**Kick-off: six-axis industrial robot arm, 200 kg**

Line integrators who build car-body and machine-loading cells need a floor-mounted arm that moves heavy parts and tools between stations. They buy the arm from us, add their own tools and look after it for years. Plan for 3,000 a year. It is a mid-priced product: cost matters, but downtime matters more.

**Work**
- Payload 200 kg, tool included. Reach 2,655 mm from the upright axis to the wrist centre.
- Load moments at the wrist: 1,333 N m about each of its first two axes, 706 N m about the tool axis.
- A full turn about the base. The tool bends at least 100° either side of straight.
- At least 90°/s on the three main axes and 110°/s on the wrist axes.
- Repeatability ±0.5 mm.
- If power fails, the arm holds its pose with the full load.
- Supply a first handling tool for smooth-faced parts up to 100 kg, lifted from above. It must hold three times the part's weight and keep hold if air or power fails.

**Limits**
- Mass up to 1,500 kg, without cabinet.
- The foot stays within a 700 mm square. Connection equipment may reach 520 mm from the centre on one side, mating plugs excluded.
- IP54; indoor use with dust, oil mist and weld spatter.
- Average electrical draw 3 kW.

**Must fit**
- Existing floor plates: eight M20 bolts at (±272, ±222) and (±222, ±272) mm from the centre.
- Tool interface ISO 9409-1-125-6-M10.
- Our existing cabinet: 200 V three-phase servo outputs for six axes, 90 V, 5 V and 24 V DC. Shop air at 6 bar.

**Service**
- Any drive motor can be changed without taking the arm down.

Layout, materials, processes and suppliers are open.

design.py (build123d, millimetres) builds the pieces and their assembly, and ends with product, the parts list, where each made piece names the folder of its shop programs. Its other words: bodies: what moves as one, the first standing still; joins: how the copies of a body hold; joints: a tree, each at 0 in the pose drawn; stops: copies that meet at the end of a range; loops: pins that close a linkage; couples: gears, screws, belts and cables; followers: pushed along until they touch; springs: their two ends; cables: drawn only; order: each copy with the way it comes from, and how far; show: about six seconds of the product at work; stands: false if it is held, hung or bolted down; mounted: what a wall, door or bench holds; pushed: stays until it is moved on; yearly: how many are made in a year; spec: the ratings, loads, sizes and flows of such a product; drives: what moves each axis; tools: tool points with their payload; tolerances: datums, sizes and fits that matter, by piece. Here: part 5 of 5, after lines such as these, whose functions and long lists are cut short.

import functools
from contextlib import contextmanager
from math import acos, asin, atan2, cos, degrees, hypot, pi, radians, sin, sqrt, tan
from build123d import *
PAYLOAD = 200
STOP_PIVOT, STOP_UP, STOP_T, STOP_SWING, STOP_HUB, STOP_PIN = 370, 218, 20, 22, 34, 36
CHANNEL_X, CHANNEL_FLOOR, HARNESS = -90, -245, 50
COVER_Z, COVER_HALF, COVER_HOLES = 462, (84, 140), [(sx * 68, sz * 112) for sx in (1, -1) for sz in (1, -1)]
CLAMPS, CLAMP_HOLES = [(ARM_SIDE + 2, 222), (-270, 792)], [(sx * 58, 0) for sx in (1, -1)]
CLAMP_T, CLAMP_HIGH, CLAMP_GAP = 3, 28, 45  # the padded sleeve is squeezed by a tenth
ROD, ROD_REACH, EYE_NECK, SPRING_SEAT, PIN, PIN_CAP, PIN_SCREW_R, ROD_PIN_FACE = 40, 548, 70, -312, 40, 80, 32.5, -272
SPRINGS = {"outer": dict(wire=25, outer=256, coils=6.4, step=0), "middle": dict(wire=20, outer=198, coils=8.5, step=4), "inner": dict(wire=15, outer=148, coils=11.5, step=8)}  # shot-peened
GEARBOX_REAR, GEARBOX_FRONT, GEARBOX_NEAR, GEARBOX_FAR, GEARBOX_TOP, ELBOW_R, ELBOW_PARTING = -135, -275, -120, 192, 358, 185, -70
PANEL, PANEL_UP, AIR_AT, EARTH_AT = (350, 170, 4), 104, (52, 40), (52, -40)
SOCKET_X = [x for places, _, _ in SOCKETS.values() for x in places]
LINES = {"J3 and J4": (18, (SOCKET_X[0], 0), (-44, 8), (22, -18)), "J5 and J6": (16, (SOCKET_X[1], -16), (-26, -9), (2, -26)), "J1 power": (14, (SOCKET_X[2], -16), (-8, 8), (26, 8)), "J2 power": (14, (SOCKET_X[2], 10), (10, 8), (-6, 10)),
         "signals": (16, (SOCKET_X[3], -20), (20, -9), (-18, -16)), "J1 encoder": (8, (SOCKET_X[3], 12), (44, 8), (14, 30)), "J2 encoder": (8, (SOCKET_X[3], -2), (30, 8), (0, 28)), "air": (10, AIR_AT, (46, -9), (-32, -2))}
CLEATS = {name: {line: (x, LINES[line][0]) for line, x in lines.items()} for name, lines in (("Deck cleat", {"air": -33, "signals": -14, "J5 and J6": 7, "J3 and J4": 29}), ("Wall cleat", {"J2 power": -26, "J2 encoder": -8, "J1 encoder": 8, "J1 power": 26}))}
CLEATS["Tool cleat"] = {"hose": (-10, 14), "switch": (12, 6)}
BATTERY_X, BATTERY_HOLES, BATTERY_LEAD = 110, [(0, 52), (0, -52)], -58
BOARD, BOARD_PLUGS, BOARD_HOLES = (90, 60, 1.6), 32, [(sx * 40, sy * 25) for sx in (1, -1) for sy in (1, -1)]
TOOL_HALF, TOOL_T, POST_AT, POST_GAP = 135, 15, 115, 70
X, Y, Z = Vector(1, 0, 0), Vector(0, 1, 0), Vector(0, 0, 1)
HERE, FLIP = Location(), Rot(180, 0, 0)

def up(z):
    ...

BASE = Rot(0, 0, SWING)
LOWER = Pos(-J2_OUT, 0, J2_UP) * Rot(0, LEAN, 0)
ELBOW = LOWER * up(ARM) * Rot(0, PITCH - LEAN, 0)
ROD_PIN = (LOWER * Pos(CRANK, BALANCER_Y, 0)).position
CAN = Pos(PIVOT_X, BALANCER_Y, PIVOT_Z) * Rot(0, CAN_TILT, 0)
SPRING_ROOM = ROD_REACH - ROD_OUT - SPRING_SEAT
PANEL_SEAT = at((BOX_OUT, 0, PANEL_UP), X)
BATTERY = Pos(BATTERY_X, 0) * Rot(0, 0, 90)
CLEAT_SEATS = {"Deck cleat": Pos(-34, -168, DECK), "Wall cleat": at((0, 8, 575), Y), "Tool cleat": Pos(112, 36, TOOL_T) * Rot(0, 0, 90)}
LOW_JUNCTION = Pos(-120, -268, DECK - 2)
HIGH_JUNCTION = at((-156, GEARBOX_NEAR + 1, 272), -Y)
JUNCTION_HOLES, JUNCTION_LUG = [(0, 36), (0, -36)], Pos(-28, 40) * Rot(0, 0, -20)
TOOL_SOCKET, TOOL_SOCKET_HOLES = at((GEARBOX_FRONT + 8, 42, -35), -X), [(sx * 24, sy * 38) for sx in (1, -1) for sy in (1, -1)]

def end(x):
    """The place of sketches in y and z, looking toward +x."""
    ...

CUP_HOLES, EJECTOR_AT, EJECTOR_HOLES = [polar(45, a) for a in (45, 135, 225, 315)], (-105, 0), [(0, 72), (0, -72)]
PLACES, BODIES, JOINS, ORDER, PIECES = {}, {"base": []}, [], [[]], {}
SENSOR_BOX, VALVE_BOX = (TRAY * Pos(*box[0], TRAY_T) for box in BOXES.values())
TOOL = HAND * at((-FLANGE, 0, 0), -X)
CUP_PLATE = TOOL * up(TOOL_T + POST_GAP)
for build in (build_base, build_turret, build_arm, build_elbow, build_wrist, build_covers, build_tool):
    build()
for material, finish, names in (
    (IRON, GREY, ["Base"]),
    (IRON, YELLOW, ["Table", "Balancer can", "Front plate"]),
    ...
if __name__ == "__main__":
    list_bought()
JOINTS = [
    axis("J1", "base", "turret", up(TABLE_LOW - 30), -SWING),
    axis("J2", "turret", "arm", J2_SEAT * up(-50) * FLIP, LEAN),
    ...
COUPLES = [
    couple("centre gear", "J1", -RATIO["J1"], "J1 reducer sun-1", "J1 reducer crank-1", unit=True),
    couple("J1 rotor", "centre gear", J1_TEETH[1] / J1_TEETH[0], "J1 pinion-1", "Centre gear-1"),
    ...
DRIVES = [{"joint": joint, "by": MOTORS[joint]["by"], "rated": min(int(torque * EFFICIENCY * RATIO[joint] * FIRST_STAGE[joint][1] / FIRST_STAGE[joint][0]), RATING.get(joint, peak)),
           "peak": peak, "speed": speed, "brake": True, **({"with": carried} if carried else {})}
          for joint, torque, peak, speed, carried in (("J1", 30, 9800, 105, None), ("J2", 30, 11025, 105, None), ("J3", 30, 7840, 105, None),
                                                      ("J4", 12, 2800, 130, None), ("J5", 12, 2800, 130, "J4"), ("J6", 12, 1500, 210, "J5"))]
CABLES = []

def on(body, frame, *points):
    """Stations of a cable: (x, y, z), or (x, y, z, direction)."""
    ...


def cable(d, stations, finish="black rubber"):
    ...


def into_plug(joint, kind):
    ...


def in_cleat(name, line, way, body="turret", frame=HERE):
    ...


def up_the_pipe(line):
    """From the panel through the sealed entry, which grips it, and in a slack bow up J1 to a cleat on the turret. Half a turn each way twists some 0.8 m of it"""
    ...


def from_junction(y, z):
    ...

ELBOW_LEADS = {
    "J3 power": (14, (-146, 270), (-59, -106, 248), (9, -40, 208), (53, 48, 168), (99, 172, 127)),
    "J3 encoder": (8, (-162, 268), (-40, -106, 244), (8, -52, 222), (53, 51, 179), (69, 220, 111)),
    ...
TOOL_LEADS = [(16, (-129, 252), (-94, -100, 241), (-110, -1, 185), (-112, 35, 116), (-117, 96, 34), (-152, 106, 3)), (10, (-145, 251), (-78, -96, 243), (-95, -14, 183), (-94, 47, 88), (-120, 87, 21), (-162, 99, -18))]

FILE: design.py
def lay_cables():
    low = LOW_JUNCTION.position
    for line, bow, (y, z) in (("J3 and J4", (4, -74, 410), (-19, 392)), ("J5 and J6", (-18, -76, 410), (-1, 392)), ("signals", (-42, -74, 414), (16, 386)), ("air", (-54, -64, 414), (22, 400))):
        cable(LINES[line][0], up_the_pipe(line) + on("turret", HERE, (*bow, (-0.3, -1, 0))) + in_cleat("Deck cleat", line, -1) + on("turret", HERE, (low.X + 14, low.Y + y, z, -X)), "#2a63c4 plastic" if line == "air" else "black rubber")
    for line, *way in (("J1 power", (92, 42, 664, (1, 0.25, 0.25))), ("J1 encoder", (50, 60, 712)), ("J2 power", (-72, 85, 660, (-0.3, 1, 0)), (-80, 190, 590, (0, 1, -0.9))), ("J2 encoder", (-68, 80, 690, (-0.4, 1, 0)), (-80, 210, 625))):
        cable(LINES[line][0], up_the_pipe(line) + in_cleat("Wall cleat", line, -1) + on("turret", HERE, *way) + into_plug(*line.split()))
    high, gripped, clamped = HIGH_JUNCTION.position, GEARBOX_NEAR + 1 - CLAMP_GAP / 2, [(CHANNEL_X, y - CLAMP_HIGH + CLAMP_GAP / 2, z, Z) for y, z in CLAMPS]
    cable(HARNESS, on("turret", HERE, (low.X - 14, low.Y, 393, -X), (-300, -325, 405), (-402, -340, 545))
          + on("arm", LOWER, (-60, -334, 10), clamped[0], (CHANNEL_X, -272, COVER_Z - 110, Z), clamped[1], (10, -395, 962))
          + on("elbow", ELBOW, (-55, -450, 30), (-195, -330, 150), (-330, -195, 245), (-262, gripped, 262, X), (high.X - 14, gripped, high.Z, X)), "#8f8583 rubber")  # the loop at J3 bows outward, for slack
    for lead_name, (d, start, *way) in ELBOW_LEADS.items():
        cable(d, from_junction(*start) + on("elbow", ELBOW, *way) + into_plug(*lead_name.split()))
    for k, (d, start, *way) in enumerate(TOOL_LEADS):  # the tool's signal cable and air line, by way of the tool socket
        pin = (0, 20 * k - 8)
        cable(d, from_junction(*start) + on("elbow", ELBOW, *way) + on("elbow", ELBOW * TOOL_SOCKET, (*pin, 0, Z)))
        cable(d, on("elbow", ELBOW * TOOL_SOCKET, (*pin, 30, Z)) + on("elbow", ELBOW, (-400 - 6 * k, -30, -22 - 14 * k), (-488 - 14 * k, -104, 64 - 8 * k), (-512 - 16 * k, -110, 183), (-466 - 14 * k, -112, 305 + 6 * k),
                                                                      (-404 - 16 * k, -110, 376 + 14 * k), (-374 - 18 * k, -50, 404 + 16 * k, Y)))
        cable(d, on("elbow", VALVE_BOX, (-85, -105 + 30 * k, 45, -X), (-107, -105 + 30 * k, 45, -X)))
    # The tool's hose and the cable of its vacuum switch. Their bow serves a quarter turn of J4 with half a turn of J6; with this tool the controller keeps to that.
    for k, (line, (x, d)) in enumerate(CLEATS["Tool cleat"].items()):
        cable(d, on("elbow", SENSOR_BOX, (-116, 10 + 16 * k, 45, -X)) + on("elbow", ELBOW * Pos(12 * k, 14 * k, 10 * k), (-1012, 60, 378), (-1290, 200, 370), (-1420, 370, 250), (-1310, 400, 70), (-1200, 270, -20))
              + in_cleat("Tool cleat", line, 1, "flange", TOOL) + on("flange", TOOL, (EJECTOR_AT[0] + 25, CLEAT_SEATS["Tool cleat"].position.Y + x, 50, -X)))
    cable(12, on("flange", TOOL, (EJECTOR_AT[0] + 25, 0, 38, X), (0, 0, 2 * TOOL_T + POST_GAP, Z)))
    cable(5, on("base", BASE * PANEL_SEAT, (EARTH_AT[0] - 17, EARTH_AT[1], -3.2, -X), (-12, -46, -24, -X), (SOCKET_X[2], -48, PANEL[2], Z)), "#7ab51d plastic")  # protective earth
    for body, place in (("turret", LOW_JUNCTION), ("elbow", ELBOW * HIGH_JUNCTION)):
        cable(4, on(body, place * JUNCTION_LUG, (0, 17, 3.2, Y)) + on(body, place, (-12, 70, 20, Z), (-4, 50, 38, -Y), (-4, 29, 38, -Y)), "#7ab51d plastic")
    inside = BASE * PANEL_SEAT * BATTERY
    cable(4, on("base", inside, (BATTERY_LEAD, 0, PANEL[2], -Z), (-64, 0, -30, -Z), (-48, 0, -46, X), (-BOARD_PLUGS, 0, -30, Z), (-BOARD_PLUGS, 0, -7, Z)))
    cable(4, on("base", inside, (BOARD_PLUGS, 0, -7, -Z)) + on("base", BASE * PANEL_SEAT, (62, 56, -52, -X), (SOCKET_X[3], 34, PANEL[2], Z)))


lay_cables()

product = {
    "name": "Six-axis industrial robot arm, 200 kg",
    "yearly": 3000,
    "pieces": PIECES,
    "bodies": BODIES,
    "joins": JOINS,  # keys, dowels, wrapped bushes, lip seals, standoffs and the inner rings on the J1 reducer's sun are drawn size on size, and are tight by their tolerances
    "tolerances": {"together": [["Tilting housing", "Side plate"]]},  # the shear dowels' holes are reamed through both, and the two stay a pair
    "joints": JOINTS,
    "loops": [{"between": ["rod", "arm"], "at": list(ROD_PIN), "axis": [0, 1, 0]}],
    "couples": COUPLES,
    "followers": [{"joint": "swing stop", "between": ["Swing stop-1", "Stop dog-1"], "pushed": True}],
    "stops": [{"joint": "swing stop", "at": s * STOP_SWING, "between": ["Swing stop-1", f"Buffer-{k}"]} for k, s in ((1, -1), (2, 1))],
    "drives": DRIVES,
    "springs": [{"copy": which.capitalize() + " spring-1", "from": ["can", list((CAN * end(SPRING_SEAT)).position)], "to": ["rod", list((CAN * end(SPRING_SEAT + SPRING_ROOM - spring["step"])).position)]} for which, spring in SPRINGS.items()],
    # Rails, all from the controller cabinet, whose stop circuit drops the servo contactors and with them the brakes:
    #   servo power, three-phase 200 V: 25 A rated and 80 A peak for each of J1 to J3, 11 A and 40 A for each of J4 to J6; three power sockets on the base panel, two motors each
    #   brake release, 90 V DC, 0.4 A a brake: the small contacts of the power sockets, two cores in each motor's power lead
    #   encoders, 5 V DC, 0.3 A each, with serial data: signal socket of the base panel
    #   encoder backup, 6 V, under 1 mA: battery box, battery board, signal socket, encoder leads
    #   tool, 24 V DC 2 A: signal socket, harness, tool socket, valve box, sensor box, and on to the ejector's vacuum switch and release valve
    #   air, 6 bar: inlet on the panel, harness, valve box, pressure switch in the sensor box, ejector; its vacuum goes to the cup, which holds 3300 N, or a 110 kg part three times over
    #     the robot lifts only once the vacuum switch has closed; if air or power fails, the non-return valve keeps the cup's vacuum
    #   protective earth: power sockets to the panel's stud and its bare seat on the base; a harness core to a lug on the turret and one on the elbow; a core in each motor's power lead
    # The cabinet holds the breaker and the fuses of these rails; the battery's fuse is on its board. The robot works behind an interlocked fence.
    # J1 and J2 have their own power and encoder leads from the panel. Those of J3 to J6 and the tool run in three bundles to the turret's junction, and in the grey sleeve to the elbow's.
    "cables": CABLES,
    "order": ORDER[0],
    "tools": [{"on": "Tool flange-1", "at": list(TOOL.position), "payload_kg": PAYLOAD}],  # tool and part together
    "show": [
        {"move": {"J2": -58, "J3": 25, "J5": 33}, "seconds": 1.4},
        {"move": {"J2": -25, "J3": 20, "J5": 5}, "seconds": 0.8},
        {"move": {"J1": 100, "J2": -25, "J3": 20, "J4": 90, "J5": 60, "J6": 180}, "seconds": 1.5},
        {"move": {"J1": 185, "J2": -72, "J3": 40, "J4": 0, "J5": 32, "J6": 90}, "seconds": 1.4},
        {"move": {"J1": 0, "J2": 0, "J3": 0, "J4": 0, "J5": 0, "J6": 0}, "seconds": 2.7},
    ],
    "stands": False,
    "mounted": ["Base-1"],  # on eight M20 bolts, which belong to the floor plate
    "spec": {
        "grams": 1275000,
        "volts": 200,
        "watts": 3000,
        "ip": 54,
        "loads": [{"on": "Tool flange-1", "newtons": round(9.81 * PAYLOAD), "way": [0, 0, -1], "at": list(TOOL.position)},
                  *({"joint": joint, "newton_metres": moment} for joint, moment in (("J4", 1333), ("J5", 1333), ("J6", 706)))],
        "mates": [["Tool flange-1", "PCD 125"]],
        "flows": [{"of": "air", "bar": 0.8, "in": list((CUP_PLATE * up(TOOL_T + 60)).position), "out": list((CUP_PLATE * up(TOOL_T + 3)).position), "bore": 10}],  # the cup's vacuum, to the ejector's hose
    },
}
